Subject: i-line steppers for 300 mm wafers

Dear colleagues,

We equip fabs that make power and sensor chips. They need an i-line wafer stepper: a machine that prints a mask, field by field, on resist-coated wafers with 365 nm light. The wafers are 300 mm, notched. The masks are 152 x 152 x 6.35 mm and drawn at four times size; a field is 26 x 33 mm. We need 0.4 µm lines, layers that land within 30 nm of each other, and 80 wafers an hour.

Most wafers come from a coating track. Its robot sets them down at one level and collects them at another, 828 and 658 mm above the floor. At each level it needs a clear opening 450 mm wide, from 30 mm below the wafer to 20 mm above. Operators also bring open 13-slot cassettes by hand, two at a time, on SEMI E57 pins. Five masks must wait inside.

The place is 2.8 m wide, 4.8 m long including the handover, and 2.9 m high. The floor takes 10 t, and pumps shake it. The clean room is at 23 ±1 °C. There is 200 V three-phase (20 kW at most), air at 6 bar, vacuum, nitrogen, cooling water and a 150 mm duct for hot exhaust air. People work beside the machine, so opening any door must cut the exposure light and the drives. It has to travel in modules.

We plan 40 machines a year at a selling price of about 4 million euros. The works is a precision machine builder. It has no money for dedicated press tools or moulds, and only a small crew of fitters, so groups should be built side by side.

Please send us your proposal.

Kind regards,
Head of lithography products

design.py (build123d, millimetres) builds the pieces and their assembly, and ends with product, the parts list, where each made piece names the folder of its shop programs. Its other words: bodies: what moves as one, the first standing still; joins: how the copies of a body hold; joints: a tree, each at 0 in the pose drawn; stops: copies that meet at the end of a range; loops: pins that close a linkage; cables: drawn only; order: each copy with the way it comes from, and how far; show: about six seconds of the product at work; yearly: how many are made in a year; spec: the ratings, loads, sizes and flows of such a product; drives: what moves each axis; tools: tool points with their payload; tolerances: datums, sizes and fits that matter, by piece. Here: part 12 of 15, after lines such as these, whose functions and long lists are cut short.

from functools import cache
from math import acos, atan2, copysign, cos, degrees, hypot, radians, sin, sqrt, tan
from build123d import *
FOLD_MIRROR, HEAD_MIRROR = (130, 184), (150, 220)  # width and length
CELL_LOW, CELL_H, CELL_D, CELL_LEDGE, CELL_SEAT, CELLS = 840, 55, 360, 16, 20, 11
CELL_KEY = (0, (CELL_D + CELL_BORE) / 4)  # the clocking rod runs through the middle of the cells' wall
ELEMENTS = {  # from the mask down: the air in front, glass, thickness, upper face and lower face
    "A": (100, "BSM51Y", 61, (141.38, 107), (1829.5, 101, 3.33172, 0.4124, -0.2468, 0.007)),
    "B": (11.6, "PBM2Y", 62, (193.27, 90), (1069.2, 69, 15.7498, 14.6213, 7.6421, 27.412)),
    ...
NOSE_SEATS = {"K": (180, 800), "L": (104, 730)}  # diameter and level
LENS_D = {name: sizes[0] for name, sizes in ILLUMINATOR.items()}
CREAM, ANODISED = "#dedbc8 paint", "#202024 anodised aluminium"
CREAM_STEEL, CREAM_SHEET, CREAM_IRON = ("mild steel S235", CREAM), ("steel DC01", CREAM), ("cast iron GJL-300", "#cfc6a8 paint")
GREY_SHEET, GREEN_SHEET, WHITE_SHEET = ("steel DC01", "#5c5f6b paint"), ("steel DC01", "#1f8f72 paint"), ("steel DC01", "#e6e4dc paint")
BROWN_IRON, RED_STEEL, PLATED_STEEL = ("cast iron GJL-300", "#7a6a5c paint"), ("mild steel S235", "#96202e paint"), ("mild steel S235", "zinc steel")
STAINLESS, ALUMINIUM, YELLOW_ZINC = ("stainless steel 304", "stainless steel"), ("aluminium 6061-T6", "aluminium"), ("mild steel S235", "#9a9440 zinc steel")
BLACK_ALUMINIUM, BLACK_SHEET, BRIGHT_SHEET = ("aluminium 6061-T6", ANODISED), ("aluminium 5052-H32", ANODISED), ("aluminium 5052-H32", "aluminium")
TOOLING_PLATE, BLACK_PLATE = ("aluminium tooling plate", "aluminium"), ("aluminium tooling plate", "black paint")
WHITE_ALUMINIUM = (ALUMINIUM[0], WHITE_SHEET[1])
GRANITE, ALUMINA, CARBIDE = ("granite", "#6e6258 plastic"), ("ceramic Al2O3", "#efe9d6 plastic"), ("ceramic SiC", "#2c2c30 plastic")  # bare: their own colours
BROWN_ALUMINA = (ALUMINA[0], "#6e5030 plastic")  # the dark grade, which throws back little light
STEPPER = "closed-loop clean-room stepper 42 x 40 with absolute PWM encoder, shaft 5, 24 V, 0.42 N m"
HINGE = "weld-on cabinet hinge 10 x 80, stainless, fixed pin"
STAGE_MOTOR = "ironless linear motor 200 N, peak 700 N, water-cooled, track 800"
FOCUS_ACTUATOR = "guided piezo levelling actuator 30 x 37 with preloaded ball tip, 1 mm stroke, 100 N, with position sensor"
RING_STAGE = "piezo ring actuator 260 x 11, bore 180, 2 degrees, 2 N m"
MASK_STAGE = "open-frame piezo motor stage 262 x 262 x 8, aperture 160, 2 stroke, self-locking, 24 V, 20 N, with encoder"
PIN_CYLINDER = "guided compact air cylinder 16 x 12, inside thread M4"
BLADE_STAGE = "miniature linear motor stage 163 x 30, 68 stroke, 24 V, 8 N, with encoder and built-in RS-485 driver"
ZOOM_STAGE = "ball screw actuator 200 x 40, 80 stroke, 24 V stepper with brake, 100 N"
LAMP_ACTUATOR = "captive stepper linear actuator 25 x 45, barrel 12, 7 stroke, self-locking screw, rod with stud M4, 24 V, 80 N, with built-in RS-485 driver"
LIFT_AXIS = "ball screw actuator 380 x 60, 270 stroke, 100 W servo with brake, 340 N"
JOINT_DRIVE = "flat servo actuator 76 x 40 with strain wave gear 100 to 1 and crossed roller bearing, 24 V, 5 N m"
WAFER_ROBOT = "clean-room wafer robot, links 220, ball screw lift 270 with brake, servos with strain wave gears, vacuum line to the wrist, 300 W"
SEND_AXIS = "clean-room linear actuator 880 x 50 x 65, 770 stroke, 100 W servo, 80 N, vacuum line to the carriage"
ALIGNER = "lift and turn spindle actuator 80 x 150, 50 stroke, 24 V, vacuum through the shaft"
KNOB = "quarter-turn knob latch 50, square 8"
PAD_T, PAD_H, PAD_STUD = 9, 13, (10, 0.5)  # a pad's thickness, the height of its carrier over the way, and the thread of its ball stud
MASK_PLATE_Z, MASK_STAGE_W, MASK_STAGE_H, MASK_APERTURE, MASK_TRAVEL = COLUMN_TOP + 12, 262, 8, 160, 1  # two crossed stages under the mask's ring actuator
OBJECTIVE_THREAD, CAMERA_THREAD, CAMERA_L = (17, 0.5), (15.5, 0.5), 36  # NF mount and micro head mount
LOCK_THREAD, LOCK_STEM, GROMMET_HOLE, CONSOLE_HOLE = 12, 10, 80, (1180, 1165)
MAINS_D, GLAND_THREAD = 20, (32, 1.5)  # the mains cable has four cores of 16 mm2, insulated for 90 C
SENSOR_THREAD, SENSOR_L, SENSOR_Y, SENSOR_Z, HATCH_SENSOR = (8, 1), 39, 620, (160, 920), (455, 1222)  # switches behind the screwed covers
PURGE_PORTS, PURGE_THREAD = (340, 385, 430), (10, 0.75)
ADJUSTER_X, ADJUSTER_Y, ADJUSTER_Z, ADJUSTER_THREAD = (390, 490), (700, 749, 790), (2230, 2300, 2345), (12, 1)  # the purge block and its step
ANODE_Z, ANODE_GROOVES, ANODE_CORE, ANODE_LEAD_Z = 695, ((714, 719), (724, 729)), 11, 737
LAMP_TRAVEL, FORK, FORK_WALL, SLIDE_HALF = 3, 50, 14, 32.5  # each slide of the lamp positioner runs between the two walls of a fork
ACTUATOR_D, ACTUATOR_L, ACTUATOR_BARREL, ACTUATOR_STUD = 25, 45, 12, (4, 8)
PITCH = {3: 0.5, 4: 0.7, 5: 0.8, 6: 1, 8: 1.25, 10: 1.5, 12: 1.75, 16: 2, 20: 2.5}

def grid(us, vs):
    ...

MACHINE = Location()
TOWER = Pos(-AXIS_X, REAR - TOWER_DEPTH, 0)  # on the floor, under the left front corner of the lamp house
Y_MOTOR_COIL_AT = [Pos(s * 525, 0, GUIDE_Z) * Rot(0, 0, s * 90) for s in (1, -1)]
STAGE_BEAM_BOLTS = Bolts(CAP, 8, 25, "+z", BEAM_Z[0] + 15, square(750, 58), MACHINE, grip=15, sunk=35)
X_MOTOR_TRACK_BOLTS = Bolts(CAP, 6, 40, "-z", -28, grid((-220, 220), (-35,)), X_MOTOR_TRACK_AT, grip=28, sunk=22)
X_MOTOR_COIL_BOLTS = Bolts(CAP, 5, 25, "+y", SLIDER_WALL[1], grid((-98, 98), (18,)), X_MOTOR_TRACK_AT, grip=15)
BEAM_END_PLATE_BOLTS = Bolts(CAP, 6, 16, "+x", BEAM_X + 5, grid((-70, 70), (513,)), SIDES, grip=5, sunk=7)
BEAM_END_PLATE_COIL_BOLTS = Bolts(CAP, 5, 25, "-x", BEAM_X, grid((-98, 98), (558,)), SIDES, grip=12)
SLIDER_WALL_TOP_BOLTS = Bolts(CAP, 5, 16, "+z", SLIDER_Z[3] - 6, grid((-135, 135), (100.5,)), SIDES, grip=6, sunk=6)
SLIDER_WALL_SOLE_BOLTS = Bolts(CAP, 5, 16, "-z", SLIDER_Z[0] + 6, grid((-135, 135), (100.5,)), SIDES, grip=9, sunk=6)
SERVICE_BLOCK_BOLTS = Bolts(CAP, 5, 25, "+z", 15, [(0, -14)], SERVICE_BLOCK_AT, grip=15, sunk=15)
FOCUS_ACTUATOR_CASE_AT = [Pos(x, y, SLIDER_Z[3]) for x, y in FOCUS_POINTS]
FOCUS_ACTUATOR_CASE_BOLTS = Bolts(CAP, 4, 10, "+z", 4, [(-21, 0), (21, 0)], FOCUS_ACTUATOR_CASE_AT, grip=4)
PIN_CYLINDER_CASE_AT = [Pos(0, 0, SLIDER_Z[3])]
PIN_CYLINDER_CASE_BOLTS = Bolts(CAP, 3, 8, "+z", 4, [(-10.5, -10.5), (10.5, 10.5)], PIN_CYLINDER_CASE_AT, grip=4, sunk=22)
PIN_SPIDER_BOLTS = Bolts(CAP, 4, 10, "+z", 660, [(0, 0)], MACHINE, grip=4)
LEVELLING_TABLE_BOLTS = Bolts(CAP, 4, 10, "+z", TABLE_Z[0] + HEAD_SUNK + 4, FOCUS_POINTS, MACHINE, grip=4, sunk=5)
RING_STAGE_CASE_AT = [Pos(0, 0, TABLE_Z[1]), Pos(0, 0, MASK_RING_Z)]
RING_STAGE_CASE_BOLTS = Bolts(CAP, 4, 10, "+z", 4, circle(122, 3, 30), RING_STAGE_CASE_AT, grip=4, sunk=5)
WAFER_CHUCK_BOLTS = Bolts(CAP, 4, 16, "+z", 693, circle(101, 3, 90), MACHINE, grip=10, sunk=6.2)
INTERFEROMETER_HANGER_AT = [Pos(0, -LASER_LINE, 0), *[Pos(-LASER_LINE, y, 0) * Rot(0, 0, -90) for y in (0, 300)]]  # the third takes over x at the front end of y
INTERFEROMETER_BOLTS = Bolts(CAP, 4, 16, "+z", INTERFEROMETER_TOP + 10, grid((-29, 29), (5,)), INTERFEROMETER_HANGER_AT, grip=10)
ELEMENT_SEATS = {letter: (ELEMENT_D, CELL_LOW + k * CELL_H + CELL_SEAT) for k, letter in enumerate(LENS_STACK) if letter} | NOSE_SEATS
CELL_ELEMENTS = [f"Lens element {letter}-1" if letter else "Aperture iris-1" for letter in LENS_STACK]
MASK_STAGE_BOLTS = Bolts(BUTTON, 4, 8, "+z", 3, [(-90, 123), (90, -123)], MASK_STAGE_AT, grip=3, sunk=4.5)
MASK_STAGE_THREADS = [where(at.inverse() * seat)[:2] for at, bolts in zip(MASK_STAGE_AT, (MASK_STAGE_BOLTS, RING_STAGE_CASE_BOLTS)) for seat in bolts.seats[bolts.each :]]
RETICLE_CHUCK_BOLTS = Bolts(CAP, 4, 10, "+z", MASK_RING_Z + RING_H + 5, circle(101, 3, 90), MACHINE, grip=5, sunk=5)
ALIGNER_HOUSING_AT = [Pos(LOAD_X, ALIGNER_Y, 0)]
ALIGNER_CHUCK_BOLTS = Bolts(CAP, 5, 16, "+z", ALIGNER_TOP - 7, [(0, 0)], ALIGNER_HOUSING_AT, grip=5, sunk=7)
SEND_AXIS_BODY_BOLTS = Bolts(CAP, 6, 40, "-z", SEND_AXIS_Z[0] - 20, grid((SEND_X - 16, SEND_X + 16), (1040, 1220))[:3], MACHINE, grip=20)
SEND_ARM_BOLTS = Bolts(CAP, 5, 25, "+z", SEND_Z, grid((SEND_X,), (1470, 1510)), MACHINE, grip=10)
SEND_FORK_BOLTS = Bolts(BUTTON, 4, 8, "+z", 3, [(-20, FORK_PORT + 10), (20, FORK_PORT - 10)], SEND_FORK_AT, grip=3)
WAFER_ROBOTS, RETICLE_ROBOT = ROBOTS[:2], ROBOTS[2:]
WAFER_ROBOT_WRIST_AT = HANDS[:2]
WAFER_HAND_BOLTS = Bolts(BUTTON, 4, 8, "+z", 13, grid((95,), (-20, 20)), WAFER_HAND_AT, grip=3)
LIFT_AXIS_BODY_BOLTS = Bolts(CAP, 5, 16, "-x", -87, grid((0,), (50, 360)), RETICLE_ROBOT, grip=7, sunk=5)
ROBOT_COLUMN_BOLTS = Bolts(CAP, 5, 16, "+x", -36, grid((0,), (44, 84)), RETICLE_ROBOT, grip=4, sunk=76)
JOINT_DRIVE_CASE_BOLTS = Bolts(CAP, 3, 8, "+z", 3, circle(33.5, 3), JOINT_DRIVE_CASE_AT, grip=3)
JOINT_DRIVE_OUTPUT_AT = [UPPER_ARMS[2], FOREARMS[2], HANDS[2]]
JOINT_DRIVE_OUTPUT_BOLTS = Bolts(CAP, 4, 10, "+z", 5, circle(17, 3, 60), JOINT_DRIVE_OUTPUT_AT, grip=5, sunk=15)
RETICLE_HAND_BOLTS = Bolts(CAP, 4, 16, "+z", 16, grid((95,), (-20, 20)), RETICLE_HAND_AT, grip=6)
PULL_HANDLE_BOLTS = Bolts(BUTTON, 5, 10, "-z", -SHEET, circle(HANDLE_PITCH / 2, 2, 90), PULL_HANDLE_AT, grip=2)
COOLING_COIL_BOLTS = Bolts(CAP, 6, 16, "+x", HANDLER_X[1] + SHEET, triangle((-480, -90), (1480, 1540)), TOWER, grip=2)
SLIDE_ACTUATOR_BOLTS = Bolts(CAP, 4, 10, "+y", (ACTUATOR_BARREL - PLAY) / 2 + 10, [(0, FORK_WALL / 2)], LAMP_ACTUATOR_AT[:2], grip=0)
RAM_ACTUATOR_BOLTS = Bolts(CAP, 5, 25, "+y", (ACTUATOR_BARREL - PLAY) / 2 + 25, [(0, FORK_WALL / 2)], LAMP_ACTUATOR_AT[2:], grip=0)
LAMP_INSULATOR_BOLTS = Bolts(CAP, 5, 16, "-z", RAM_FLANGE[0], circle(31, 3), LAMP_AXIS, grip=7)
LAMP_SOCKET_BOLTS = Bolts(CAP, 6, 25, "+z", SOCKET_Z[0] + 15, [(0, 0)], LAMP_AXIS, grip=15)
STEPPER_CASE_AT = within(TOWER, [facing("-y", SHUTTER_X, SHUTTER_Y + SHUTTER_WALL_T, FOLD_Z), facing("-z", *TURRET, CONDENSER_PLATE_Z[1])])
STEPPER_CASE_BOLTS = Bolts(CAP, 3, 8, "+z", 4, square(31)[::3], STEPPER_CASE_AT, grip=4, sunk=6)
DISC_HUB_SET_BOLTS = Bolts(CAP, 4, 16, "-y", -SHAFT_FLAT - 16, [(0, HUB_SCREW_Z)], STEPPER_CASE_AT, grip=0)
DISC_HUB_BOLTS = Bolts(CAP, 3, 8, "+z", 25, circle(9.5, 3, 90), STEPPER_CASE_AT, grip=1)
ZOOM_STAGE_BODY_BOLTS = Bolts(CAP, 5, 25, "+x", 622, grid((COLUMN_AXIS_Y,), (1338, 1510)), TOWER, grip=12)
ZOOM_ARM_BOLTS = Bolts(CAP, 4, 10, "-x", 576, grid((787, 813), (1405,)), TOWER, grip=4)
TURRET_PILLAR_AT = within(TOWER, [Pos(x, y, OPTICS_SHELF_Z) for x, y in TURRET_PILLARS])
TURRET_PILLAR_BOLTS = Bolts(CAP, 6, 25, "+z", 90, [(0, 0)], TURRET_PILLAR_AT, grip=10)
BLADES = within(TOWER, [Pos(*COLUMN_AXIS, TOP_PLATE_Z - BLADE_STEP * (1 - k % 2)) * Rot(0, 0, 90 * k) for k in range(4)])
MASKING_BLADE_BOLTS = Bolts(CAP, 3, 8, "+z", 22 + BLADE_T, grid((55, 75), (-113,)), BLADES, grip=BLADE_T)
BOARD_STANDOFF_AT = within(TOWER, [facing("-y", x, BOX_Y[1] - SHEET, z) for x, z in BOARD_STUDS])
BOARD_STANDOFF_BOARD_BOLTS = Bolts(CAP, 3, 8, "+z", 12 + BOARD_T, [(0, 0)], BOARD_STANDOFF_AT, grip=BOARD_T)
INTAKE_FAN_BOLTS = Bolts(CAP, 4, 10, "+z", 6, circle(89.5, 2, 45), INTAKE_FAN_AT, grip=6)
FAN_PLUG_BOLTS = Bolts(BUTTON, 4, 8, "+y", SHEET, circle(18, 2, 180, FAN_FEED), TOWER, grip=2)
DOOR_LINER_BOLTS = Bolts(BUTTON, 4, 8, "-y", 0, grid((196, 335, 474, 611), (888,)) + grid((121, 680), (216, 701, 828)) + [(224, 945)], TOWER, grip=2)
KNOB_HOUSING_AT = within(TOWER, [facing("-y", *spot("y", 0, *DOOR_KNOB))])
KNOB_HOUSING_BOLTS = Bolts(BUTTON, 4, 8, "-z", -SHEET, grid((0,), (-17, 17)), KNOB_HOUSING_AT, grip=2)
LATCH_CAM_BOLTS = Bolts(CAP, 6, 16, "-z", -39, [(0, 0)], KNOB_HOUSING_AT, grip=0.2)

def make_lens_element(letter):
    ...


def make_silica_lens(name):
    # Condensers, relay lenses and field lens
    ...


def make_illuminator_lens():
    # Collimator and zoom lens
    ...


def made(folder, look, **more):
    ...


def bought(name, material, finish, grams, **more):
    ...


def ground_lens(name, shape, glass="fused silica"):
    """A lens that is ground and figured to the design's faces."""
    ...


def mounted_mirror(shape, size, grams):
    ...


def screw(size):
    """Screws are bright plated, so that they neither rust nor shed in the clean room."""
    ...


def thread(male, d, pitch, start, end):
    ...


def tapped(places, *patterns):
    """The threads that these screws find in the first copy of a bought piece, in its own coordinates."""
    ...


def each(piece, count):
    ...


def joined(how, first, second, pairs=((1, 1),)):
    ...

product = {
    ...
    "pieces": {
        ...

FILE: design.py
        "Motor coil": bought(STAGE_MOTOR, "copper and epoxy", "#8a5a2c plastic", 1800, threads=tapped(Y_MOTOR_COIL_AT, BEAM_END_PLATE_COIL_BOLTS)),
        "Beam foot": made("beam_foot", ALUMINIUM),
        "Stage beam": made("stage_beam", BROWN_ALUMINA),
        "Beam end plate": made("beam_end_plate", ALUMINIUM),
        "Slider top": made("slider_top", TOOLING_PLATE),
        "Slider wall": made("slider_wall", BLACK_ALUMINIUM),
        "Slider sole": made("slider_sole", BLACK_ALUMINIUM),
        "Air pad": bought("air bearing pad 40 x 9, porous carbon, vacuum preloaded, 220 N at 4 bar, on a self-locking ball stud M10 x 0.5", "aluminium", "#3b6ea5 anodised aluminium", 40, threads=thread(True, *PAD_STUD, (0, 0, PAD_H - 1), (0, 0, PAD_H + 10))),
        "Stage buffer": bought("end stop 60 x 40 x 34 with urethane buffer, limit switch 24 V and two bond-in studs", "polyurethane", "black rubber", 160),
        "Slider buffer": bought("stop bolt M6 with urethane buffer 15 x 13 and limit switch 24 V", "stainless steel", "black rubber", 15, threads=thread(True, 6, 1, (0, 0, 0), (0, 0, -10))),
        "Service block": bought("push-in distributor block 90 x 50 x 30, four circuits, two of them with built-in solenoid valves 24 V 1 W, and two cable sockets, 10 bar", "polyamide", "#d5d7d8 plastic", 160),
        "Stage front cover": made("stage_front_cover", BRIGHT_SHEET),
        "Focus actuator case": bought(FOCUS_ACTUATOR, "stainless steel", "stainless steel", 100),
        "Focus actuator rod": bought(FOCUS_ACTUATOR, "stainless steel", "ground steel", 18),
        "Focus actuator head": bought(FOCUS_ACTUATOR, "stainless steel", "ground steel", 17, threads=tapped(FOCUS_ACTUATOR_CASE_AT, LEVELLING_TABLE_BOLTS)),
        "Pin cylinder case": bought(PIN_CYLINDER, "aluminium", "aluminium", 60),
        "Pin cylinder rod": bought(PIN_CYLINDER, "stainless steel", "ground steel", 15, threads=tapped(PIN_CYLINDER_CASE_AT, PIN_SPIDER_BOLTS)),
        "Pin spider": made("pin_spider", ALUMINIUM),
        "Wafer pin": made("wafer_pin", ("PEEK", "#b9a583 plastic")),
        "Levelling table": made("levelling_table", BLACK_PLATE),
        "Bar mirror": bought("interferometer bar mirror 380 x 25 x 27, low-expansion glass, flat to 30 nm", "glass", "chrome", 650),
        "Reference plate": bought("fiducial plate with dose sensor 50 x 28, quartz", "glass", "chrome", 120),
        "Ring stage case": bought(RING_STAGE, "aluminium", "black paint", 500),
        "Ring stage rotor": bought(RING_STAGE, "stainless steel", "ground steel", 450, threads=tapped(RING_STAGE_CASE_AT, WAFER_CHUCK_BOLTS, RETICLE_CHUCK_BOLTS)),
        "Wafer chuck": made("wafer_chuck", CARBIDE),
        "Wafer": bought("silicon wafer 300 x 0.775, notched", "silicon", "#4a4f63 plastic", 128, prop=True),
        "Laser head": bought("two-frequency helium-neon laser head 633 nm, 15 V 35 W", "aluminium", "#c9c9c4 paint", 3400),
        "Bridge": made("bridge", CREAM_IRON),
        "Focus sensor head": made("focus_sensor_head", BLACK_ALUMINIUM),
        "Achromat": bought("achromatic lens 18, focal length 40, coated", "glass", "clear", 4),
        "Slit projector": bought("LED pattern projector module 20 x 20, five slits, 780 nm, 24 V 1 W", "aluminium", "aluminium", 15),
        "Line sensor": bought("CCD line sensor module 20 x 20, 24 V 1 W", "aluminium", "aluminium", 15),
        "Focus prism": bought("isosceles deflecting prism 15, 80 degrees, long face mirrored", "glass", "clear", 5),
        "Interferometer hanger": made("interferometer_hanger", ("nickel alloy Invar", "steel")),
        "Interferometer": bought("plane mirror interferometer with input splitter and receivers", "stainless steel", "stainless steel", 900, threads=tapped(INTERFEROMETER_HANGER_AT, INTERFEROMETER_BOLTS)),
        "Beam bender": bought("90 degree beam bender for 633 nm with two locking adjusters, on a flanged post", "stainless steel", "stainless steel", 1100),
        "Alignment microscope": made("alignment_microscope", BLACK_ALUMINIUM),
        "Scope objective": bought("microscope objective 10 x, working distance 25, thread M17 x 0.5", "brass", "chrome", 85, threads=thread(True, *OBJECTIVE_THREAD, (0, 0, 0), (0, 0, -4))),
        "Scope prism": bought("beam splitter cube 12 with a cemented right-angle prism", "glass", "clear", 7),
        "Scope camera": bought("micro camera head 18 x 36, thread M15.5 x 0.5, 12 V 1 W", "stainless steel", "stainless steel", 20, threads=thread(True, *CAMERA_THREAD, (0, 0, 0), (0, 0, -4))),
        "Bridge hatch": made("bridge_hatch", STAINLESS),
        "Lens barrel": made("lens_barrel", ("stainless steel 304", "stainless steel")),
        "Lens cell": made("lens_cell", ("stainless steel 304", "blackened steel")),
        **{f"Lens element {letter}": ground_lens(f"i-line lens element {letter}, {ELEMENT_SEATS[letter][0]}", make_lens_element(letter), glass) for letter, (_, glass, *_) in ELEMENTS.items()},
        "Aperture iris": bought("iris diaphragm 320 x 6, opening 160 to 207, with piezo ring drive, 24 V 2 W", "stainless steel", "blackened steel", 1500),
        "Clocking rod": bought("ground stainless rod 6 h9 x 615, one end M6", "stainless steel 304", "ground steel", 135, threads=thread(True, 6, 1, (*CELL_KEY, CELL_LOW), (*CELL_KEY, CELL_LOW - 15))),
        "Barrel cap": made("barrel_cap", ("stainless steel 304", "blackened steel")),
        "Tube fitting": bought("push-in pneumatic fitting M5, 4 mm tube, straight, 10 bar", "brass", "nickel", 8, threads=thread(True, 5, 0.8, (0, 0, 0), (0, 0, -4))),
        "Lens nose": made("lens_nose", ("stainless steel 304", "blackened steel")),
        "Reticle column": made("reticle_column", BROWN_IRON),
        "Column dowel": {"bought": "ISO2338 10x40"},
        "Reticle stage plate": made("reticle_stage_plate", BLACK_PLATE),
        "Mask stage base": bought(MASK_STAGE, "stainless steel", "blackened steel", 850),
        "Mask stage table": bought(MASK_STAGE, "aluminium", "aluminium", 620, threads=[hole for at in MASK_STAGE_THREADS for hole in thread(False, 4, PITCH[4], (*at, MASK_STAGE_H), (*at, 1.5))]),
        "Reticle chuck": made("reticle_chuck", ALUMINA),
        "Reticle": bought("photomask 152 x 152 x 6.35, fused silica", "glass", "clear", 325, prop=True),
        "Head arm": made("head_arm", BROWN_IRON),
        "Sensor amplifier": bought("interferometer and sensor amplifier unit, 24 V 60 W", "aluminium", "#b4b6b4 paint", 7000),
        "Head plate": made("head_plate", ("aluminium tooling plate", "#7a6a5c paint")),
        "Condenser barrel": made("condenser_barrel", BLACK_ALUMINIUM),
        **{name: ground_lens(f"i-line {name.lower()} {d}", make_silica_lens(name)) for name, d in LENS_D.items()},
        "Scope hanger": made("scope_hanger", BLACK_SHEET),
        "Reticle microscope": made("reticle_microscope", BLACK_ALUMINIUM),
        "Splitter cube": bought("beam splitter cube 20, fused silica, for 365 nm", "glass", "clear", 18),
        "Scope cover": made("scope_cover", WHITE_SHEET),
        "Scope lamp unit": bought("alignment light source, 24 V 20 W", "aluminium", "#e6e4dc paint", 900),
        "Head beam": made("head_beam", ("mild steel S235", "#5f554c paint")),
        "Head housing": made("head_housing", ("aluminium 5052-H32", "#aeb4b8 paint")),
        "Head end plate": made("head_end_plate", ("aluminium 5052-H32", "#aeb4b8 paint")),
        "Head inlet plate": made("head_inlet_plate", ("aluminium 5052-H32", "#aeb4b8 paint")),
        "Head mirror bracket": made("head_mirror_bracket", BLACK_SHEET),
        "Head mirror": mounted_mirror("oblong", HEAD_MIRROR, 1010),
        "Head cooler": bought("filtered purge blower unit for optics, 24 V 40 W", "aluminium", "#a5bbd0 paint", 5000),
        "Head junction box": bought("junction box 165 x 120 x 105 with connectors", "aluminium", "#e6e4dc paint", 1200),
        "Vibration sensor": bought("three-axis accelerometer 110 x 90 x 70, 24 V", "aluminium", "#a5bbd0 paint", 900),
        "Corner post": made("corner_post", CREAM_STEEL),
        "Cross sill": made("cross_sill", CREAM_STEEL),
        "Side sill": made("side_sill", CREAM_STEEL),
        "Cross rail": made("cross_rail", CREAM_STEEL),
        "Side rail": made("side_rail", CREAM_STEEL),
        "Panel post": made("panel_post", CREAM_STEEL),
        "Rack lintel": made("rack_lintel", CREAM_STEEL),
        "Rack jamb": made("rack_jamb", CREAM_STEEL),
        "Window lintel": made("window_lintel", CREAM_STEEL),
        "Carrier rail": made("carrier_rail", CREAM_STEEL),
        "Corner trim": made("corner_trim", CREAM_STEEL),
        "Cross beam": made("cross_beam", CREAM_STEEL),
        "Feeder floor": made("feeder_floor", CREAM_STEEL),
        "Front side rail": made("front_side_rail", CREAM_STEEL),
        "Foot plate": made("foot_plate", CREAM_STEEL),
        "Table leg": made("table_leg", ("aluminium 6063-T6", "#56565a paint")),
        "Table apron": made("table_apron", ("aluminium tooling plate", "#56565a paint")),

        "Feeder table": made("feeder_table", ("aluminium tooling plate", "#8f908c paint")),
        "Table guard": made("table_guard", BRIGHT_SHEET),
        "Vacuum unit": bought("vacuum manifold with eight pressure switches, four regulators and a fieldbus terminal, 24 V 6 W", "aluminium", "#3c3d42 paint", 4200),
        "Robot controller": bought("three-robot and aligner controller, 200 V 900 W", "steel", "#b0b0aa paint", 16000),
        "Aligner housing": made("aligner_housing", ("aluminium 6063-T6", "#e6e4dc paint")),
        "Aligner top": made("aligner_top", ("aluminium 5052-H32", "#e6e4dc paint")),
        "Aligner spindle case": bought(ALIGNER, "aluminium", "black paint", 1700),
        "Aligner quill": bought(ALIGNER, "stainless steel", "ground steel", 500),
        "Aligner shaft": bought(ALIGNER, "stainless steel", "ground steel", 200, threads=tapped(ALIGNER_HOUSING_AT, ALIGNER_CHUCK_BOLTS)),
        "Aligner chuck": made("aligner_chuck", ("PEEK ESD", "black plastic")),
        "Notch sensor": bought("through-beam line sensor for the wafer's edge, 24 V", "aluminium", "black paint", 450),
        "Slide stand": made("slide_stand", ("aluminium A356", "#b9bcc0 paint")),
        "Tie clamp": made("tie_clamp", RED_STEEL),
        "Send axis body": bought(SEND_AXIS, "aluminium", "#9c9ea2 paint", 7500, threads=tapped(MACHINE, SEND_AXIS_BODY_BOLTS)),
        "Send axis carriage": bought(SEND_AXIS, "aluminium", "aluminium", 500, threads=tapped(MACHINE, SEND_ARM_BOLTS)),
        "Send arm": made("send_arm", ALUMINIUM),
        "Send fork": made("send_fork", ALUMINA),
        "Send fork foil": made("send_fork_foil", STAINLESS),
        "Carrier shelf": made("carrier_shelf", STAINLESS),
        "Coupling pin": bought("kinematic coupling pin 12 x 13 for 300 mm carriers, stud M6", "stainless steel", "stainless steel", 11, threads=thread(True, 6, 1, (0, 0, 0), (0, 0, -6))),
        "Wafer cassette": bought("open wafer cassette 300, 13 slots at 10", "polycarbonate", "#2a2a30 plastic", 1900, prop=True),
        "Library bracket": made("library_bracket", STAINLESS),
        "Library comb": made("library_comb", ("PEEK ESD", "black plastic")),
        "Wafer robot base": bought(WAFER_ROBOT, "aluminium", "#c4c7c8 paint", 7000),
        "Wafer robot column": bought(WAFER_ROBOT, "aluminium", "aluminium", 2200),
        "Wafer robot link": bought(WAFER_ROBOT, "aluminium", "#b8b8b0 paint", 1000),
        "Wafer robot wrist": bought(WAFER_ROBOT, "aluminium", "aluminium", 350, threads=tapped(WAFER_ROBOT_WRIST_AT, WAFER_HAND_BOLTS)),
        "Wafer hand": made("wafer_hand", ALUMINA),
        "Wafer hand foil": made("wafer_hand_foil", STAINLESS),
        "Mid deck": made("mid_deck", CREAM_STEEL),
        "Mounting foot": made("mounting_foot", WHITE_ALUMINIUM),
        "Robot mast": made("robot_mast", WHITE_ALUMINIUM),
        "Lift axis body": bought(LIFT_AXIS, "aluminium", "aluminium", 2900, threads=tapped(RETICLE_ROBOT, LIFT_AXIS_BODY_BOLTS)),
        "Lift axis carriage": bought(LIFT_AXIS, "steel", "steel", 400, threads=tapped(RETICLE_ROBOT, ROBOT_COLUMN_BOLTS)),
        "Robot column": made("robot_column", ("aluminium 6063-T6", "aluminium")),
        "Column cap": made("column_cap", ALUMINIUM),
        "Robot housing": made("robot_housing", ("aluminium 6063-T6", "#d5d7d8 paint")),
        "Robot lid": made("robot_lid", ALUMINIUM),
        "Joint drive case": bought(JOINT_DRIVE, "aluminium", "aluminium", 380),
        "Joint drive output": bought(JOINT_DRIVE, "steel", "ground steel", 140, threads=tapped(JOINT_DRIVE_OUTPUT_AT, JOINT_DRIVE_OUTPUT_BOLTS)),
        "Robot link": made("robot_link", ("aluminium 6061-T6", "#b8b8b0 paint")),
        "Hand holder": made("hand_holder", ALUMINIUM),
        "Docking strap": made("docking_strap", RED_STEEL),
        "Reticle hand": made("reticle_hand", ALUMINA),
        "Reticle hand foil": made("reticle_hand_foil", STAINLESS),
        "Relay tube": made("relay_tube", BLACK_ALUMINIUM),
        "Rack tray": made("rack_tray", ("galvanised steel DX51D", "zinc steel")),
        "Servo amplifier": bought("four-channel linear servo amplifier for the stage and isolators, 200 V, 4 x 0.75 kW", "aluminium", "#33363b plastic", 9000),
        "Card cage": bought("real-time controller in a 6U card cage with interferometer and I/O cards, 200 V 400 W", "aluminium", "aluminium", 11000),
        "Power supply": bought("enclosed power supply 24 V 150 W, 160 x 98 x 38", "aluminium", "aluminium", 600),
        "Valve island": bought("valve island for air and vacuum, 8 valves 24 V, with regulator and pressure switches", "aluminium", "#3b6ea5 plastic", 1400),
        "Service grommet": bought("snap-in brush grommet for an 80 mm hole, 2 mm panel", "polyamide", "black plastic", 22),
        "Ceiling plate": made("ceiling_plate", BRIGHT_SHEET),
        "Long front fascia": made("long_front_fascia", CREAM_SHEET),
        "Short front fascia": made("short_front_fascia", CREAM_SHEET),
        "Fascia": made("fascia", CREAM_SHEET),
        "Vented front panel": made("vented_front_panel", CREAM_SHEET),
        "Plain front panel": made("plain_front_panel", CREAM_SHEET),
        "Name panel": made("name_panel", CREAM_SHEET),
        "Vent filter": bought("black filter mat 190 x 350 x 5, self-adhesive", "polyurethane foam", "black rubber", 10),
        "Window panel": made("window_panel", GREY_SHEET),
        "Band pane": made("band_pane", ("acrylic", "#4b4d58 plastic")),
        "Stop button": bought("emergency stop button 22 mm, 40 mm head, twist release, 2 NC, with guard ring", "polycarbonate", "red plastic", 70, threads=thread(True, 22, 1, (0, 0, 0), (0, 0, -12))),
        "Stop button nut": bought("panel nut M22 x 1", "polyamide", "black plastic", 4, threads=thread(False, 22, 1, (0, 0, -2), (0, 0, -8))),
        "Green panel": made("green_panel", GREEN_SHEET),
        "Kick panel": made("kick_panel", GREY_SHEET),
        "Port panel": made("port_panel", CREAM_SHEET),
        "Port hood": made("port_hood", CREAM_SHEET),
        "Port lid": made("port_lid", CREAM_SHEET),
        "Pull handle": made("pull_handle", STAINLESS),
        "Interface floor": made("interface_floor", CREAM_STEEL),
        "Levelling foot": bought("levelling foot 60, stud M16 x 140, 1500 kg", "stainless steel", "stainless steel", 420, threads=thread(True, 16, 2, (0, 0, 16), (0, 0, 150))),
        "Interface shell": made("interface_shell", CREAM_SHEET),
        "Station shelf": made("station_shelf", ("steel DC01", "black paint")),
        "Interface back": made("interface_back", CREAM_SHEET),
        "Interface top": made("interface_top", CREAM_SHEET),
        "Lower front side panel": made("lower_front_side_panel", CREAM_SHEET),
        "Lower service cover": made("lower_service_cover", CREAM_SHEET),
        "Lower rear side panel": made("lower_rear_side_panel", CREAM_SHEET),
        "Upper front side panel": made("upper_front_side_panel", CREAM_SHEET),
        "Upper service cover": made("upper_service_cover", CREAM_SHEET),
        "Upper rear side panel": made("upper_rear_side_panel", CREAM_SHEET),
        "Ceiling filter": bought("ULPA filter 1524 x 610 x 70 with gasket", "aluminium", "white plastic", 10500),
        "Rear fascia": made("rear_fascia", CREAM_SHEET),
        "Roof sheet": made("roof_sheet", CREAM_SHEET),
        "Gauge panel": made("gauge_panel", CREAM_SHEET),
        "Rear corner panel": made("rear_corner_panel", CREAM_SHEET),
        "Rear skirt": made("rear_skirt", CREAM_SHEET),
        "Lower rear panel": made("lower_rear_panel", CREAM_SHEET),
        "Upper rear panel": made("upper_rear_panel", CREAM_SHEET),
        "Light seal": bought("self-adhesive silicone sponge ring 200 x 144 x 16", "silicone foam", "black rubber", 60),
        "Rack head panel": made("rack_head_panel", CREAM_SHEET),
        "Narrow head panel": made("narrow_head_panel", CREAM_SHEET),
        "Rack filler panel": made("rack_filler_panel", GREY_SHEET),
        "Hinge pin leaf": bought(HINGE, "stainless steel 304", "stainless steel", 55),
        "Hinge door leaf": bought(HINGE, "stainless steel 304", "stainless steel", 40),
        "Feeder door": made("feeder_door", CREAM_SHEET),
        "Carrier door": made("carrier_door", GREY_SHEET),
        "Reticle door": made("reticle_door", GREY_SHEET),
        "Reticle door pane": made("reticle_door_pane", ("acrylic", "#3f414a plastic")),
        "Side door": made("side_door", CREAM_SHEET),
        "Outer rack door": made("outer_rack_door", GREY_SHEET),
        "Inner rack door": made("inner_rack_door", GREY_SHEET),
        "Door lock": bought("magnetic guard lock with safety sensor, M12 x 1, 24 V, 60 N", "stainless steel", "stainless steel", 55, threads=thread(True, LOCK_THREAD, 1, (0, 0, 0), (0, 0, -LOCK_STEM))),
        "Flush latch": bought("snap-in flush latch 42 x 102", "polyamide", "black plastic", 45),
        "Key lock": bought("snap-in cam lock 22", "zinc", "chrome", 25),
        "Status display": bought("snap-in temperature display 98 x 54, 24 V", "polycarbonate", "#2b1216 plastic", 120),
        "Gauge pair": bought("snap-in panel with two pressure gauges 50, for air and vacuum", "ABS", "black plastic", 280, inside="white plastic"),
        "Console case": made("console_case", CREAM_SHEET),
        "Console face": made("console_face", GREY_SHEET),
        "Touch screen": bought("snap-in touch screen 17 inch, 24 V 25 W", "glass", "#697282 plastic", 2200),
        "Alignment monitor": bought("snap-in video monitor 7 inch, 24 V 6 W", "glass", "black plastic", 400),
        "Console button": bought("snap-in lit push button 22 x 22, 24 V", "polycarbonate", "white plastic", 10),
        "Console knob": bought("snap-in rotary selector with knob 32, 24 V", "polycarbonate", "#9da0a6 plastic", 25),
        "Keyboard tray": made("keyboard_tray", GREEN_SHEET),
        "Keyboard": bought("compact keyboard with track ball, 380 x 105", "ABS", "#e8e4d6 plastic", 550),
        "Video splitter": bought("video and keyboard splitter 300 x 95 x 28, 24 V", "steel", "#77726a paint", 700),
        "Bay floor": made("bay_floor", CREAM_STEEL),
        "Bay post": made("bay_post", CREAM_STEEL),
        "Bay sill": made("bay_sill", CREAM_SHEET),
        "Bay partition": made("bay_partition", CREAM_SHEET),
        "Bay header": made("bay_header", CREAM_STEEL),
        "Bay roof": made("bay_roof", CREAM_STEEL),
        "Bay belt": made("bay_belt", CREAM_SHEET),
        "Bay cornice": made("bay_cornice", CREAM_STEEL),
        "Bay tray": made("bay_tray", ("steel DC01", "#605f55 paint")),
        "Chiller": bought("water-cooled condensing unit with coolant pump, 200 V 3 kW", "steel", "#23272a paint", 58000),
        "Transport bracket": made("transport_bracket", RED_STEEL),
        "Rail end bracket": made("rail_end_bracket", ("mild steel S235", "#77735c paint")),
        "Handler casing": made("handler_casing", STAINLESS),
        "Drip tray": made("drip_tray", ("stainless steel 304", "#8b9440 paint")),
        "Handler back": made("handler_back", STAINLESS),
        "Cooling coil": bought("finned evaporator coil 4 kW with 2 kW trim heater and thermal cut-out", "copper", "copper", 9000, threads=tapped(TOWER, COOLING_COIL_BOLTS)),
        "Return duct": made("return_duct", STAINLESS),
        "Blower": bought("clean-air radial fan with EC motor and built-in speed control, hung by its outlet flange, with a gasketed inlet, 200 V 1.5 kW, 2000 m3/h", "steel", "#5d7482 paint", 32000),
        "Power plate": made("power_plate", ("galvanised steel DX51D", "zinc steel")),
        "Mains gland": bought("cable gland M32 x 1.5, clamps 18 to 25", "brass", "nickel", 95, threads=thread(True, *GLAND_THREAD, (0, 0, 0), (0, 0, -15))),
        "Water coupling": bought("bulkhead hose coupling 14, M20 x 1.5", "stainless steel 316", "stainless steel", 85, threads=thread(True, 20, 1.5, (0, 0, 0), (0, 0, -16))),
        "Earth stud": bought("earth stud M6 with serrated collar and nut", "stainless steel", "stainless steel", 12, threads=thread(True, 6, 1, (0, 0, 0), (0, 0, -9))),
        "Main breaker": bought("moulded-case breaker and isolator, 3 poles, 75 A, with rotary drive and shaft 10 x 350", "polyamide", "#33363b plastic", 2100),
        "Contactor": bought("safety contactor, 3 poles, 40 A, coil 24 V", "polyamide", "#8d9094 plastic", 550),
        "Terminal rail": bought("top-hat rail 35 x 7.5 to EN 60715, 444 long", "steel", "zinc steel", 160),
        "Breaker row": bought("8 snap-on circuit breakers, 6 to 32 A, on a comb busbar", "polyamide", "#c8c9c4 plastic", 1700),
        "Safety relay": bought("snap-on safety relay 45, two channels, 24 V, for stop button and guard doors", "polyamide", "#e0d020 plastic", 320),
        "Terminal strip": bought("snap-on terminal strip, 24 ways, 6 mm2, with earth terminals", "polyamide", "#8d9094 plastic", 280),
        "Lamp supply": bought("constant-power DC supply for a mercury lamp, 200 V, 4.5 kW", "steel", "#b4b6b4 paint", 24000),
        "Bay valve panel": made("bay_valve_panel", CREAM_SHEET),
        "Needle valve": bought("snap-in needle valve for purge gas, with knob 26", "polyamide", "black plastic", 40),
        "Bay duct panel": made("bay_duct_panel", ("stainless steel 304", "#55524e paint")),
        "Bay end panel": made("bay_end_panel", CREAM_SHEET),
        "Chiller panel": made("chiller_panel", CREAM_SHEET),
        "Blower panel": made("blower_panel", CREAM_SHEET),
        "Power door": made("power_door", CREAM_SHEET),
        "Breaker handle": bought("snap-in door-coupling rotary handle 66 x 66 for a 10 shaft, padlockable", "polyamide", "red plastic", 130),
        "Supply riser": made("supply_riser", CREAM_SHEET),
        "Riser back": made("riser_back", CREAM_SHEET),
        "Connector plate": made("connector_plate", BRIGHT_SHEET),
        "Harness socket": bought("snap-in rectangular connector, 50 ways", "polyamide", "black plastic", 45),
        "Timber block": made("timber_block", ("pine", "pine")),
        "Tower base": made("tower_base", PLATED_STEEL),
        "Left side frame": made("left_side_frame", PLATED_STEEL),
        "Right side frame": made("right_side_frame", PLATED_STEEL),
        "Cover upright": made("cover_upright", PLATED_STEEL),
        "Cover rail": made("cover_rail", PLATED_STEEL),
        "Positioner base": made("positioner_base", BLACK_ALUMINIUM),
        "Positioner x slide": made("positioner_x_slide", ("brass C360", "brass")),
        "Positioner y slide": made("positioner_y_slide", ("brass C360", "brass")),
        "Positioner ram": made("positioner_ram", ("stainless steel 303", "stainless steel")),
        "Guide rod": bought("hardened and ground shaft 10 f7 x 100", "stainless steel 440C", "stainless steel", 61),
        "Lamp actuator case": bought(LAMP_ACTUATOR, "steel", "black paint", 110),
        "Lamp actuator rod": bought(LAMP_ACTUATOR, "stainless steel", "stainless steel", 9, threads=thread(True, ACTUATOR_STUD[0], PITCH[ACTUATOR_STUD[0]], (0, 0, FORK - SLIDE_HALF), (0, 0, FORK - SLIDE_HALF + ACTUATOR_STUD[1]))),
        "Lamp insulator": made("lamp_insulator", ("ceramic machinable", "white plastic")),
        "Lamp socket": made("lamp_socket", ("brass C360", "nickel")),
        "Igniter": bought("lamp igniter 30 kV, 60 A", "steel", "#77726a paint", 4500),
        "Collector plate": made("collector_plate", BLACK_ALUMINIUM),
        "Collector": bought("ellipsoidal collector mirror 360, foci 70 and 980, dichroic coat", "glass", "chrome", 2600),
        "Glass clamp": made("glass_clamp", ("PEEK", "#b9a58a plastic")),
        "Mercury lamp": bought("short-arc mercury lamp 4.5 kW, i-line, base M14", "quartz glass", "clear", 900, threads=thread(True, 14, 1.5, (0, 0, 350), (0, 0, 334)) + thread(True, 10, 1.5, (0, 0, ANODE_Z), (0, 0, ANODE_Z + 17))),
        "Anode terminal": made("anode_terminal", ("brass C360", "nickel")),
        "Lamp shroud": made("lamp_shroud", BLACK_SHEET),
        "Shroud front": made("shroud_front", BLACK_SHEET),
        "Lamp thermostat": bought("bimetal thermostat 90 C, opens the lamp interlock", "steel", "steel", 12),
        "Lamp house back": made("lamp_house_back", PLATED_STEEL),
        "Leg brace": made("leg_brace", YELLOW_ZINC),
        "Deck": made("deck", TOOLING_PLATE),
        "Cold mirror bracket": made("cold_mirror_bracket", ("mild steel S235", "blackened steel")),
        "Cold mirror": bought("cold mirror 150 x 8, reflects 365 nm and passes infrared", "glass", "clear", 320),
        "Lower mirror bracket": made("lower_mirror_bracket", BLACK_SHEET),
        "Collimator holder": made("collimator_holder", BLACK_SHEET),
        "Fold mirror": mounted_mirror("elliptical", FOLD_MIRROR, 640),
        "Shutter wall": made("shutter_wall", BLACK_ALUMINIUM),
        "Line filter": bought("band-pass filter 90 x 10, 365 nm, 6 nm wide", "glass", "#7a5fc0 plastic", 140),
        "Stepper case": bought(STEPPER, "aluminium", "black paint", 276, threads=tapped(STEPPER_CASE_AT, STEPPER_CASE_BOLTS)),
        "Stepper shaft": bought(STEPPER, "stainless steel 303", "ground steel", 8),
        "Disc hub": made("disc_hub", ("stainless steel 303", "stainless steel")),
        "Shutter blade": made("shutter_blade", BRIGHT_SHEET),
        "Zoom post": made("zoom_post", BLACK_ALUMINIUM),
        "Zoom stage body": bought(ZOOM_STAGE, "aluminium", "aluminium", 600, threads=tapped(TOWER, ZOOM_STAGE_BODY_BOLTS)),
        "Zoom stage carriage": bought(ZOOM_STAGE, "steel", "steel", 150, threads=tapped(TOWER, ZOOM_ARM_BOLTS)),
        "Zoom arm": made("zoom_arm", BLACK_SHEET),
        "Illuminator lens": ground_lens("biconvex lens 120, focal length 200", make_illuminator_lens()),
        "Beam shield": made("beam_shield", BLACK_SHEET),
        "Upper deck": made("upper_deck", TOOLING_PLATE),
        "Heat sink": made("heat_sink", ("aluminium 6063-T6", ANODISED)),
        "Corner bar": made("corner_bar", ALUMINIUM),
        "Optics shelf": made("optics_shelf", TOOLING_PLATE),
        "Step cover": made("step_cover", STAINLESS),
        "Integrator holder": made("integrator_holder", BLACK_ALUMINIUM),
        "Fly eye": bought("fly's-eye integrator, 10 x 10 fused silica rod lenses 7 x 7 x 28, radii 9", "glass", "clear", 370),
        "Turret pillar": bought("hexagon standoff M6 x 80, male and female, 13 across flats", "stainless steel", "stainless steel", 90, threads=thread(True, 6, 1, (0, 0, 0), (0, 0, -12)) + tapped(TURRET_PILLAR_AT, TURRET_PILLAR_BOLTS)),
        "Condenser plate": made("condenser_plate", BLACK_ALUMINIUM),
        "Aperture turret": made("aperture_turret", ("stainless steel 304", "blackened steel")),
        "Dose sensor": bought("ultraviolet dose sensor with pick-off plate and sinking current output, 24 V", "aluminium", "black paint", 220),
        "Ribbed bracket": made("ribbed_bracket", ALUMINIUM),
        "Top plate": made("top_plate", TOOLING_PLATE),
        "Bracket gusset": made("bracket_gusset", ALUMINIUM),
        "Blade stage body": bought(BLADE_STAGE, "aluminium", "black paint", 170),
        "Blade stage carriage": bought(BLADE_STAGE, "steel", "steel", 60, threads=tapped(BLADES, MASKING_BLADE_BOLTS)),
        "Masking blade": made("masking_blade", ("stainless steel 304", "blackened steel")),
        "Turret shield": made("turret_shield", BLACK_SHEET),
        "Masking house": made("masking_house", ("aluminium A356", "#8a8690 paint")),
        "Mirror house": made("mirror_house", ("aluminium 5052-H32", "#8a8690 paint")),
        "Mirror house side": made("mirror_house_side", ("aluminium 5052-H32", "#8a8690 paint")),
        "Mirror house gable": made("mirror_house_gable", ("aluminium 5052-H32", "#b4b2b8 paint")),
        "Mirror house outlet": made("mirror_house_outlet", ("aluminium 5052-H32", "#8a8690 paint")),
        "Top mirror bracket": made("top_mirror_bracket", BLACK_SHEET),
        "Purge block": made("purge_block", ALUMINIUM),
        "Metering valve": bought("cartridge metering valve for nitrogen with micrometer thimble, M12 x 1, 10 bar", "stainless steel", "blackened steel", 420, threads=thread(True, *ADJUSTER_THREAD, (0, 0, 0), (0, 0, -7))),
        "Uniformity monitor": bought("illumination monitor camera with lens, 24 V", "aluminium", "#4e4c4a paint", 900),
        "Docking beam": made("docking_beam", ("aluminium 6063-T6", "#9a9aa2 anodised aluminium")),
        "Left lower cover": made("left_lower_cover", STAINLESS),
        "Left upper cover": made("left_upper_cover", STAINLESS),
        "Right cover": made("right_cover", STAINLESS),
        "Shutter side cover": made("shutter_side_cover", STAINLESS),
        "Shutter front cover": made("shutter_front_cover", STAINLESS),
        "Mirror hatch": made("mirror_hatch", ("aluminium 6061-T6", "stainless steel")),
        "Exhaust flange": made("exhaust_flange", STAINLESS),
        "Exhaust riser": made("exhaust_riser", STAINLESS),
        "Exhaust lid": made("exhaust_lid", STAINLESS),
        "Exhaust collar": made("exhaust_collar", STAINLESS),
        "Exhaust cap": bought("push-on duct cap 150", "polyethylene", "#e0d020 plastic", 60),
        "Driver tray": made("driver_tray", STAINLESS),
        "Driver frame": made("driver_frame", ALUMINIUM),
        "Purge fitting": bought("push-in fitting 8, thread M10 x 0.75", "brass", "nickel", 18, threads=thread(True, *PURGE_THREAD, (0, 0, 0), (0, 0, -5))),
        "Box rail": made("box_rail", STAINLESS),
        "Control box shell": made("control_box_shell", STAINLESS),
        "Cable channel": made("cable_channel", STAINLESS),
        "Board standoff": bought("hexagon standoff M3 x 12, male and female", "brass", "nickel", 2, threads=thread(True, 3, 0.5, (0, 0, 0), (0, 0, -6)) + tapped(BOARD_STANDOFF_AT, BOARD_STANDOFF_BOARD_BOLTS)),
        "Illuminator board": made("illuminator_board", ("FR4", "green plastic")),
        "Control box lid": made("control_box_lid", STAINLESS),
        "Box switch": bought("snap-in rocker breaker 22 x 44, 250 V 5 A", "polyamide", "black plastic", 30),
        "Latch keeper": made("latch_keeper", ("stainless steel 304", "stainless steel")),
        "Interlock switch": bought("inductive safety switch M8 x 1, range 2, 24 V", "stainless steel", "stainless steel", 20, threads=thread(True, *SENSOR_THREAD, (0, 0, -SENSOR_L), (0, 0, 0))),
        "Lamp cable plug": bought("snap-in circular power connector 36, 2 poles 100 A and earth", "zinc", "chrome", 180),
        "Lead grommet": bought("snap-in cable bushing for a 56 mm hole, 2 mm panel", "polyamide", "black plastic", 7),
        "Lamp door": made("lamp_door", STAINLESS),
        "Lamp door seal": bought("self-adhesive silicone sponge door frame 20 x 30, 762 x 890, with a sill lip", "silicone foam", "black rubber", 490),
        "Intake fan": bought("fan 172 x 51, 24 V 30 W, 400 m3/h, with run signal", "aluminium", "black paint", 800),
        "Fan plug": bought("connector hood for the intake fan, 4 ways", "polyamide", "#3a3838 plastic", 150, threads=tapped(TOWER, FAN_PLUG_BOLTS)),
        "Hood wrapper": made("hood_wrapper", STAINLESS),
        "Hood front": made("hood_front", STAINLESS),
        "Hood edge guard": made("hood_edge_guard", ("rubber EPDM", "#1838c8 plastic")),
        "Hood top guard": made("hood_top_guard", ("rubber EPDM", "#1838c8 plastic")),
        "Door liner": made("door_liner", BLACK_SHEET),
        "Knob housing": bought(KNOB, "zinc", "black paint", 110, threads=tapped(KNOB_HOUSING_AT, KNOB_HOUSING_BOLTS)),
        "Knob spindle": bought(KNOB, "stainless steel", "chrome", 120, threads=tapped(KNOB_HOUSING_AT, LATCH_CAM_BOLTS)),
        "Latch cam": made("latch_cam", STAINLESS),
        "Button screw M4x8": screw("ISO7380 M4x8"),
        "Button screw M5x10": screw("ISO7380 M5x10"),
        "Cap screw M3x8": screw("ISO4762 M3x8"),
        "Cap screw M4x10": screw("ISO4762 M4x10"),
        "Cap screw M4x16": screw("ISO4762 M4x16"),
        "Cap screw M5x16": screw("ISO4762 M5x16"),
        "Cap screw M5x25": screw("ISO4762 M5x25"),
        "Cap screw M5x60": screw("ISO4762 M5x60"),
        "Cap screw M6x16": screw("ISO4762 M6x16"),
        "Cap screw M6x25": screw("ISO4762 M6x25"),
        "Cap screw M6x40": screw("ISO4762 M6x40"),
        "Cap screw M8x25": screw("ISO4762 M8x25"),
        "Cap screw M12x40": screw("ISO4762 M12x40"),
        "Cap screw M16x60": screw("ISO4762 M16x60"),
    },
    "bodies": {
        "frame": [],
        "stage y": [
            *each("Motor coil", 2), *each("Beam foot", 2), "Stage beam-1", "Motor track-3", *each("Beam end plate", 2), "Air pad-1", "Air pad-2",
            "Air pad-3", "Air pad-4", "Air pad-5", "Air pad-6", "Air pad-7", "Air pad-8", *STAGE_BEAM_BOLTS.names, *X_MOTOR_TRACK_BOLTS.names,
            *BEAM_END_PLATE_BOLTS.names, *BEAM_END_PLATE_COIL_BOLTS.names, *each("Slider buffer", 2), *each("Service block", 2), *SERVICE_BLOCK_BOLTS.names[:2],
        ],
        "stage x": [
            "Motor coil-3", "Slider top-1", *each("Slider wall", 2), "Slider sole-1", "Air pad-9", "Air pad-10", "Air pad-11", "Air pad-12",
            "Air pad-13", "Air pad-14", "Air pad-15", *each("Focus actuator case", 3), "Pin cylinder case-1", *X_MOTOR_COIL_BOLTS.names,
            *SLIDER_WALL_TOP_BOLTS.names, *SLIDER_WALL_SOLE_BOLTS.names, *FOCUS_ACTUATOR_CASE_BOLTS.names, *PIN_CYLINDER_CASE_BOLTS.names,
            "Service block-4", *SERVICE_BLOCK_BOLTS.of(4),
        ],
        **{f"focus rod {k}": [f"Focus actuator rod-{k}"] for k in (1, 2, 3)},
        "levelling table": [
            *each("Focus actuator head", 3), "Levelling table-1", *each("Bar mirror", 2), "Reference plate-1", "Ring stage case-1",
            *LEVELLING_TABLE_BOLTS.names, *RING_STAGE_CASE_BOLTS.of(1),
        ],
        "lift pins": ["Pin cylinder rod-1", "Pin spider-1", *each("Wafer pin", 3), *PIN_SPIDER_BOLTS.names],
        "wafer chuck": ["Ring stage rotor-1", "Wafer chuck-1", *WAFER_CHUCK_BOLTS.names],
        "wafer": ["Wafer-1"],
        "reticle x": ["Mask stage table-1", "Mask stage base-2", *MASK_STAGE_BOLTS.of(2)],
        "reticle y": ["Mask stage table-2", "Ring stage case-2", *RING_STAGE_CASE_BOLTS.of(2)],
        "reticle chuck": ["Ring stage rotor-2", "Reticle chuck-1", "Reticle-1", *RETICLE_CHUCK_BOLTS.names],
        "aligner quill": ["Aligner quill-1"],
        "aligner chuck": ["Aligner shaft-1", "Aligner chuck-1", *ALIGNER_CHUCK_BOLTS.names],
        "send hand": ["Send axis carriage-1", "Send arm-1", "Send fork-1", "Send fork foil-1", "Tube fitting-2", *SEND_ARM_BOLTS.names, *SEND_FORK_BOLTS.names],
        "load column": ["Wafer robot column-1"],
        "carrier column": ["Wafer robot column-2"],
        "load upper arm": ["Wafer robot link-1"],
        "carrier upper arm": ["Wafer robot link-2"],
        "load forearm": ["Wafer robot link-3"],
        "carrier forearm": ["Wafer robot link-4"],
        "load hand": ["Wafer robot wrist-1", "Wafer hand-1", "Wafer hand foil-1", *WAFER_HAND_BOLTS.of(1)],
        "carrier hand": ["Wafer robot wrist-2", "Wafer hand-2", "Wafer hand foil-2", *WAFER_HAND_BOLTS.of(2)],
        "reticle column": ["Lift axis carriage-1", "Robot column-1", "Column cap-1", "Joint drive case-1", *ROBOT_COLUMN_BOLTS.names, *JOINT_DRIVE_CASE_BOLTS.of(1)],
        "reticle upper arm": ["Joint drive case-2", "Joint drive output-1", "Robot link-1", *JOINT_DRIVE_CASE_BOLTS.of(2), *JOINT_DRIVE_OUTPUT_BOLTS.of(1)],
        "reticle forearm": ["Joint drive case-3", "Joint drive output-2", "Robot link-2", *JOINT_DRIVE_CASE_BOLTS.of(3), *JOINT_DRIVE_OUTPUT_BOLTS.of(2)],
        "reticle hand": ["Joint drive output-3", "Hand holder-1", "Reticle hand-1", "Reticle hand foil-1", "Tube fitting-3", *JOINT_DRIVE_OUTPUT_BOLTS.of(3), *RETICLE_HAND_BOLTS.names],
        "lamp door": [
            "Pull handle-2", "Hinge door leaf-19", "Hinge door leaf-20", "Lamp door-1", "Lamp door seal-1", "Intake fan-1", "Fan plug-1", "Hood wrapper-1", "Hood front-1",
            "Hood edge guard-1", "Hood top guard-1", "Door liner-1", "Knob housing-1", *PULL_HANDLE_BOLTS.of(2), *INTAKE_FAN_BOLTS.names,
            *FAN_PLUG_BOLTS.names, *DOOR_LINER_BOLTS.names, *KNOB_HOUSING_BOLTS.names,
        ],
        "feeder door": ["Hinge door leaf-1", "Hinge door leaf-2", "Feeder door-1", "Flush latch-9", "Key lock-3", "Key lock-4"],
        "left carrier door": ["Hinge door leaf-3", "Hinge door leaf-4", "Carrier door-1"],
        "right carrier door": ["Hinge door leaf-5", "Hinge door leaf-6", "Carrier door-2"],
        "reticle door": ["Hinge door leaf-7", "Hinge door leaf-8", "Reticle door-1", "Reticle door pane-1", "Flush latch-10"],
        "left side door": ["Hinge door leaf-9", "Hinge door leaf-10", "Side door-1", "Flush latch-11"],
        "right side door": ["Hinge door leaf-11", "Hinge door leaf-12", "Side door-2", "Flush latch-12"],
        "outer rack door": ["Hinge door leaf-13", "Hinge door leaf-14", "Outer rack door-1", "Flush latch-13"],
        "inner rack door": ["Hinge door leaf-15", "Hinge door leaf-16", "Inner rack door-1", "Flush latch-14"],
        "power door": ["Hinge door leaf-17", "Hinge door leaf-18", "Power door-1", "Breaker handle-1"],
        "lamp x": ["Positioner x slide-1", "Guide rod-3", "Guide rod-4", "Lamp actuator rod-1", "Lamp actuator case-2", *SLIDE_ACTUATOR_BOLTS.of(2)],
        "lamp y": ["Positioner y slide-1", "Lamp actuator rod-2", "Lamp actuator case-3", *RAM_ACTUATOR_BOLTS.names],
        "lamp": ["Positioner ram-1", "Lamp actuator rod-3", "Lamp insulator-1", "Lamp socket-1", "Mercury lamp-1", "Anode terminal-1", *LAMP_INSULATOR_BOLTS.names, *LAMP_SOCKET_BOLTS.names],
        "shutter": ["Stepper shaft-1", "Disc hub-1", "Shutter blade-1", *DISC_HUB_SET_BOLTS.of(1), *DISC_HUB_BOLTS.of(1)],
        "turret": ["Stepper shaft-2", "Disc hub-2", "Aperture turret-1", *DISC_HUB_SET_BOLTS.of(2), *DISC_HUB_BOLTS.of(2)],
        "zoom": ["Zoom stage carriage-1", "Zoom arm-1", "Illuminator lens-2", *ZOOM_ARM_BOLTS.names],
        "blade 1": ["Blade stage carriage-1", "Masking blade-1", *MASKING_BLADE_BOLTS.of(1)],
        "blade 2": ["Blade stage carriage-2", "Masking blade-2", *MASKING_BLADE_BOLTS.of(2)],
        "blade 3": ["Blade stage carriage-3", "Masking blade-3", *MASKING_BLADE_BOLTS.of(3)],
        "blade 4": ["Blade stage carriage-4", "Masking blade-4", *MASKING_BLADE_BOLTS.of(4)],
        "lamp latch": ["Knob spindle-1", "Latch cam-1", *LATCH_CAM_BOLTS.names],
    },
    "joins": [
        *joined("rests", "Base frame", "Levelling wedge", [(1, 1), (1, 2), (1, 3), (1, 4)]),
        *joined("press", "Wafer pin", "Pin spider", [(1, 1), (2, 1), (3, 1)]),
        *joined("glue", "Bar mirror", "Levelling table", [(1, 1), (2, 1)]),
        *joined("glue", "Reference plate", "Levelling table"),
        *joined("glue", "Achromat", "Focus sensor head", [(1, 1), (2, 2)]),
        *joined("glue", "Slit projector", "Focus sensor head"),
        *joined("glue", "Line sensor", "Focus sensor head", [(1, 2)]),
        *joined("glue", "Focus prism", "Focus sensor head", [(1, 1), (2, 2)]),
        *joined("glue", "Scope prism", "Alignment microscope"),
        *joined("glue", "Achromat", "Reticle microscope", [(3, 1), (4, 2)]),
        *joined("glue", "Splitter cube", "Reticle microscope", [(1, 1), (2, 2)]),
        *[[element, f"Lens cell-{k}", "glue"] for k, element in enumerate(CELL_ELEMENTS, 1)],
        *[[f"Lens element {letter}-1", "Lens nose-1", "glue"] for letter in NOSE_SEATS],
        *joined("glue", "Granite insert", "Stage slab", [(1, 1), (2, 1)]),
        *joined("glue", "Granite insert", "Y guide", [(k + 3, k // 3 + 1) for k in range(6)]),
        *joined("glue", "Stage buffer", "Stage slab", [(k + 1, 1) for k in range(4)]),
        *joined("press", "Column dowel", "Bridge", [(1, 1), (2, 1)]),
        *joined("rests", "Reticle", "Reticle chuck"),
        *joined("glue", "Field lens", "Condenser barrel"),
        *joined("weld", "Head end plate", "Head housing"),
        *joined("weld", "Head inlet plate", "Head housing"),
        # The chamber's rear section
        *joined("weld", "Cross sill", "Corner post", [(1, 1), (1, 3)]),
        *joined("weld", "Side sill", "Corner post", [(1, 3), (1, 6), (2, 1), (2, 5)]),
        *joined("weld", "Cross rail", "Corner post", grid((3, 4), (1, 3))),
        *joined("weld", "Side rail", "Corner post", grid((1, 2), (3, 6)) + grid((3, 4), (1, 5))),
        *joined("weld", "Panel post", "Side sill", [(3, 2), (4, 1)]),
        *joined("weld", "Panel post", "Side rail", [(3, 3), (4, 1)]),
        *joined("weld", "Rack lintel", "Corner post"),
        *joined("weld", "Rack jamb", "Cross rail", [(1, 3), (2, 3)]),
        *joined("weld", "Rack jamb", "Rack lintel", [(1, 1), (2, 1)]),
        *joined("weld", "Foot plate", "Corner post", [(1, 1), (3, 3)]),
        *joined("weld", "Foot plate", "Side sill", [(5, 2), (6, 1)]),
        # Its front section stands on its own feet; only screws join the two
        *joined("weld", "Cross sill", "Corner post", [(2, 2), (2, 4)]),
        *joined("weld", "Cross rail", "Corner post", grid((1, 2), (2, 4))),
        *joined("weld", "Front side rail", "Corner post", grid((1, 2, 3, 4), (4, 8)) + grid((5, 6, 7, 8), (2, 7))),
        *joined("weld", "Panel post", "Cross sill", [(1, 2), (2, 2)]),
        *joined("weld", "Panel post", "Cross rail", [(1, 1), (2, 1), *grid((5, 6), (1, 2))]),
        *joined("weld", "Panel post", "Front side rail", [(7, 7), (7, 8), (8, 3), (8, 4)]),
        *joined("weld", "Window lintel", "Panel post", [(1, 5), (1, 6)]),
        *joined("weld", "Carrier rail", "Panel post", grid((1, 2), (1, 2))),
        *joined("weld", "Corner trim", "Corner post", [(1, 2), (2, 4)]),
        *joined("weld", "Cross beam", "Corner post", [(1, 7), (1, 8)]),
        *joined("weld", "Cross beam", "Front side rail", [(2, 1), (2, 5)]),
        *joined("weld", "Feeder floor", "Cross beam", [(1, 1), (1, 2)]),
        *joined("weld", "Feeder floor", "Front side rail", [(1, 1), (1, 5)]),
        *joined("weld", "Foot plate", "Corner post", [(2, 2), (4, 4), (7, 7), (8, 8)]),
        *joined("press", "Wafer pin", "Station shelf", [(4, 1), (5, 1), (6, 1), (7, 2), (8, 2), (9, 2)]),
        *joined("weld", "Aligner housing", "Mounting foot", [(1, 2)]),
        *joined("weld", "Aligner top", "Aligner housing"),
        *joined("rests", "Wafer cassette", "Coupling pin", [(1, 1), (1, 2), (1, 3)]),
        *joined("weld", "Mid deck", "Front side rail", [(1, 2), (1, 6)]),
        *joined("weld", "Robot mast", "Mounting foot"),

        *joined("weld", "Column cap", "Robot column"),
        *joined("glue", "Send fork foil", "Send fork"),
        *joined("glue", "Wafer hand foil", "Wafer hand", [(1, 1), (2, 2)]),
        *joined("glue", "Reticle hand foil", "Reticle hand"),
        *joined("snap", "Service grommet", "Lower rear panel"),
        *joined("snap", "Service grommet", "Bay valve panel", [(2, 1)]),
        *joined("snap", "Service grommet", "Bay partition", [(3, 1)]),
        *joined("snap", "Service grommet", "Lamp house back", [(4, 1)]),
        *joined("weld", "Cross beam", "Side rail", [(3, 2), (3, 4)]),
        *joined("weld", "Cross beam", "Roof sheet", [(4, 1), (5, 2)]),
        *joined("glue", "Vent filter", "Name panel"),
        *joined("glue", "Vent filter", "Vented front panel", [(2, 1)]),
        *joined("glue", "Band pane", "Window panel"),
        *joined("weld", "Port lid", "Port hood", [(1, 1), (2, 1)]),
        *joined("weld", "Interface shell", "Interface floor"),
        *joined("weld", "Station shelf", "Interface shell", [(1, 1), (2, 1)]),
        *joined("weld", "Interface back", "Interface shell"),
        *joined("weld", "Interface top", "Interface shell"),
        *joined("weld", "Hinge pin leaf", "Corner trim", [(1, 2), (2, 2)]),
        *joined("weld", "Hinge pin leaf", "Panel post", [(3, 2), (4, 2), (5, 1), (6, 1), (7, 6), (8, 6)]),
        *joined("weld", "Hinge pin leaf", "Corner post", [(9, 6), (10, 6), (11, 5), (12, 5), (13, 1), (14, 1)]),
        *joined("weld", "Hinge pin leaf", "Rack jamb", [(15, 1), (16, 1)]),
        *joined("weld", "Hinge pin leaf", "Bay post", [(17, 6), (18, 6)]),
        *joined("weld", "Hinge pin leaf", "Right side frame", [(19, 1), (20, 1)]),
        *joined("weld", "Hinge door leaf", "Feeder door", [(1, 1), (2, 1)]),
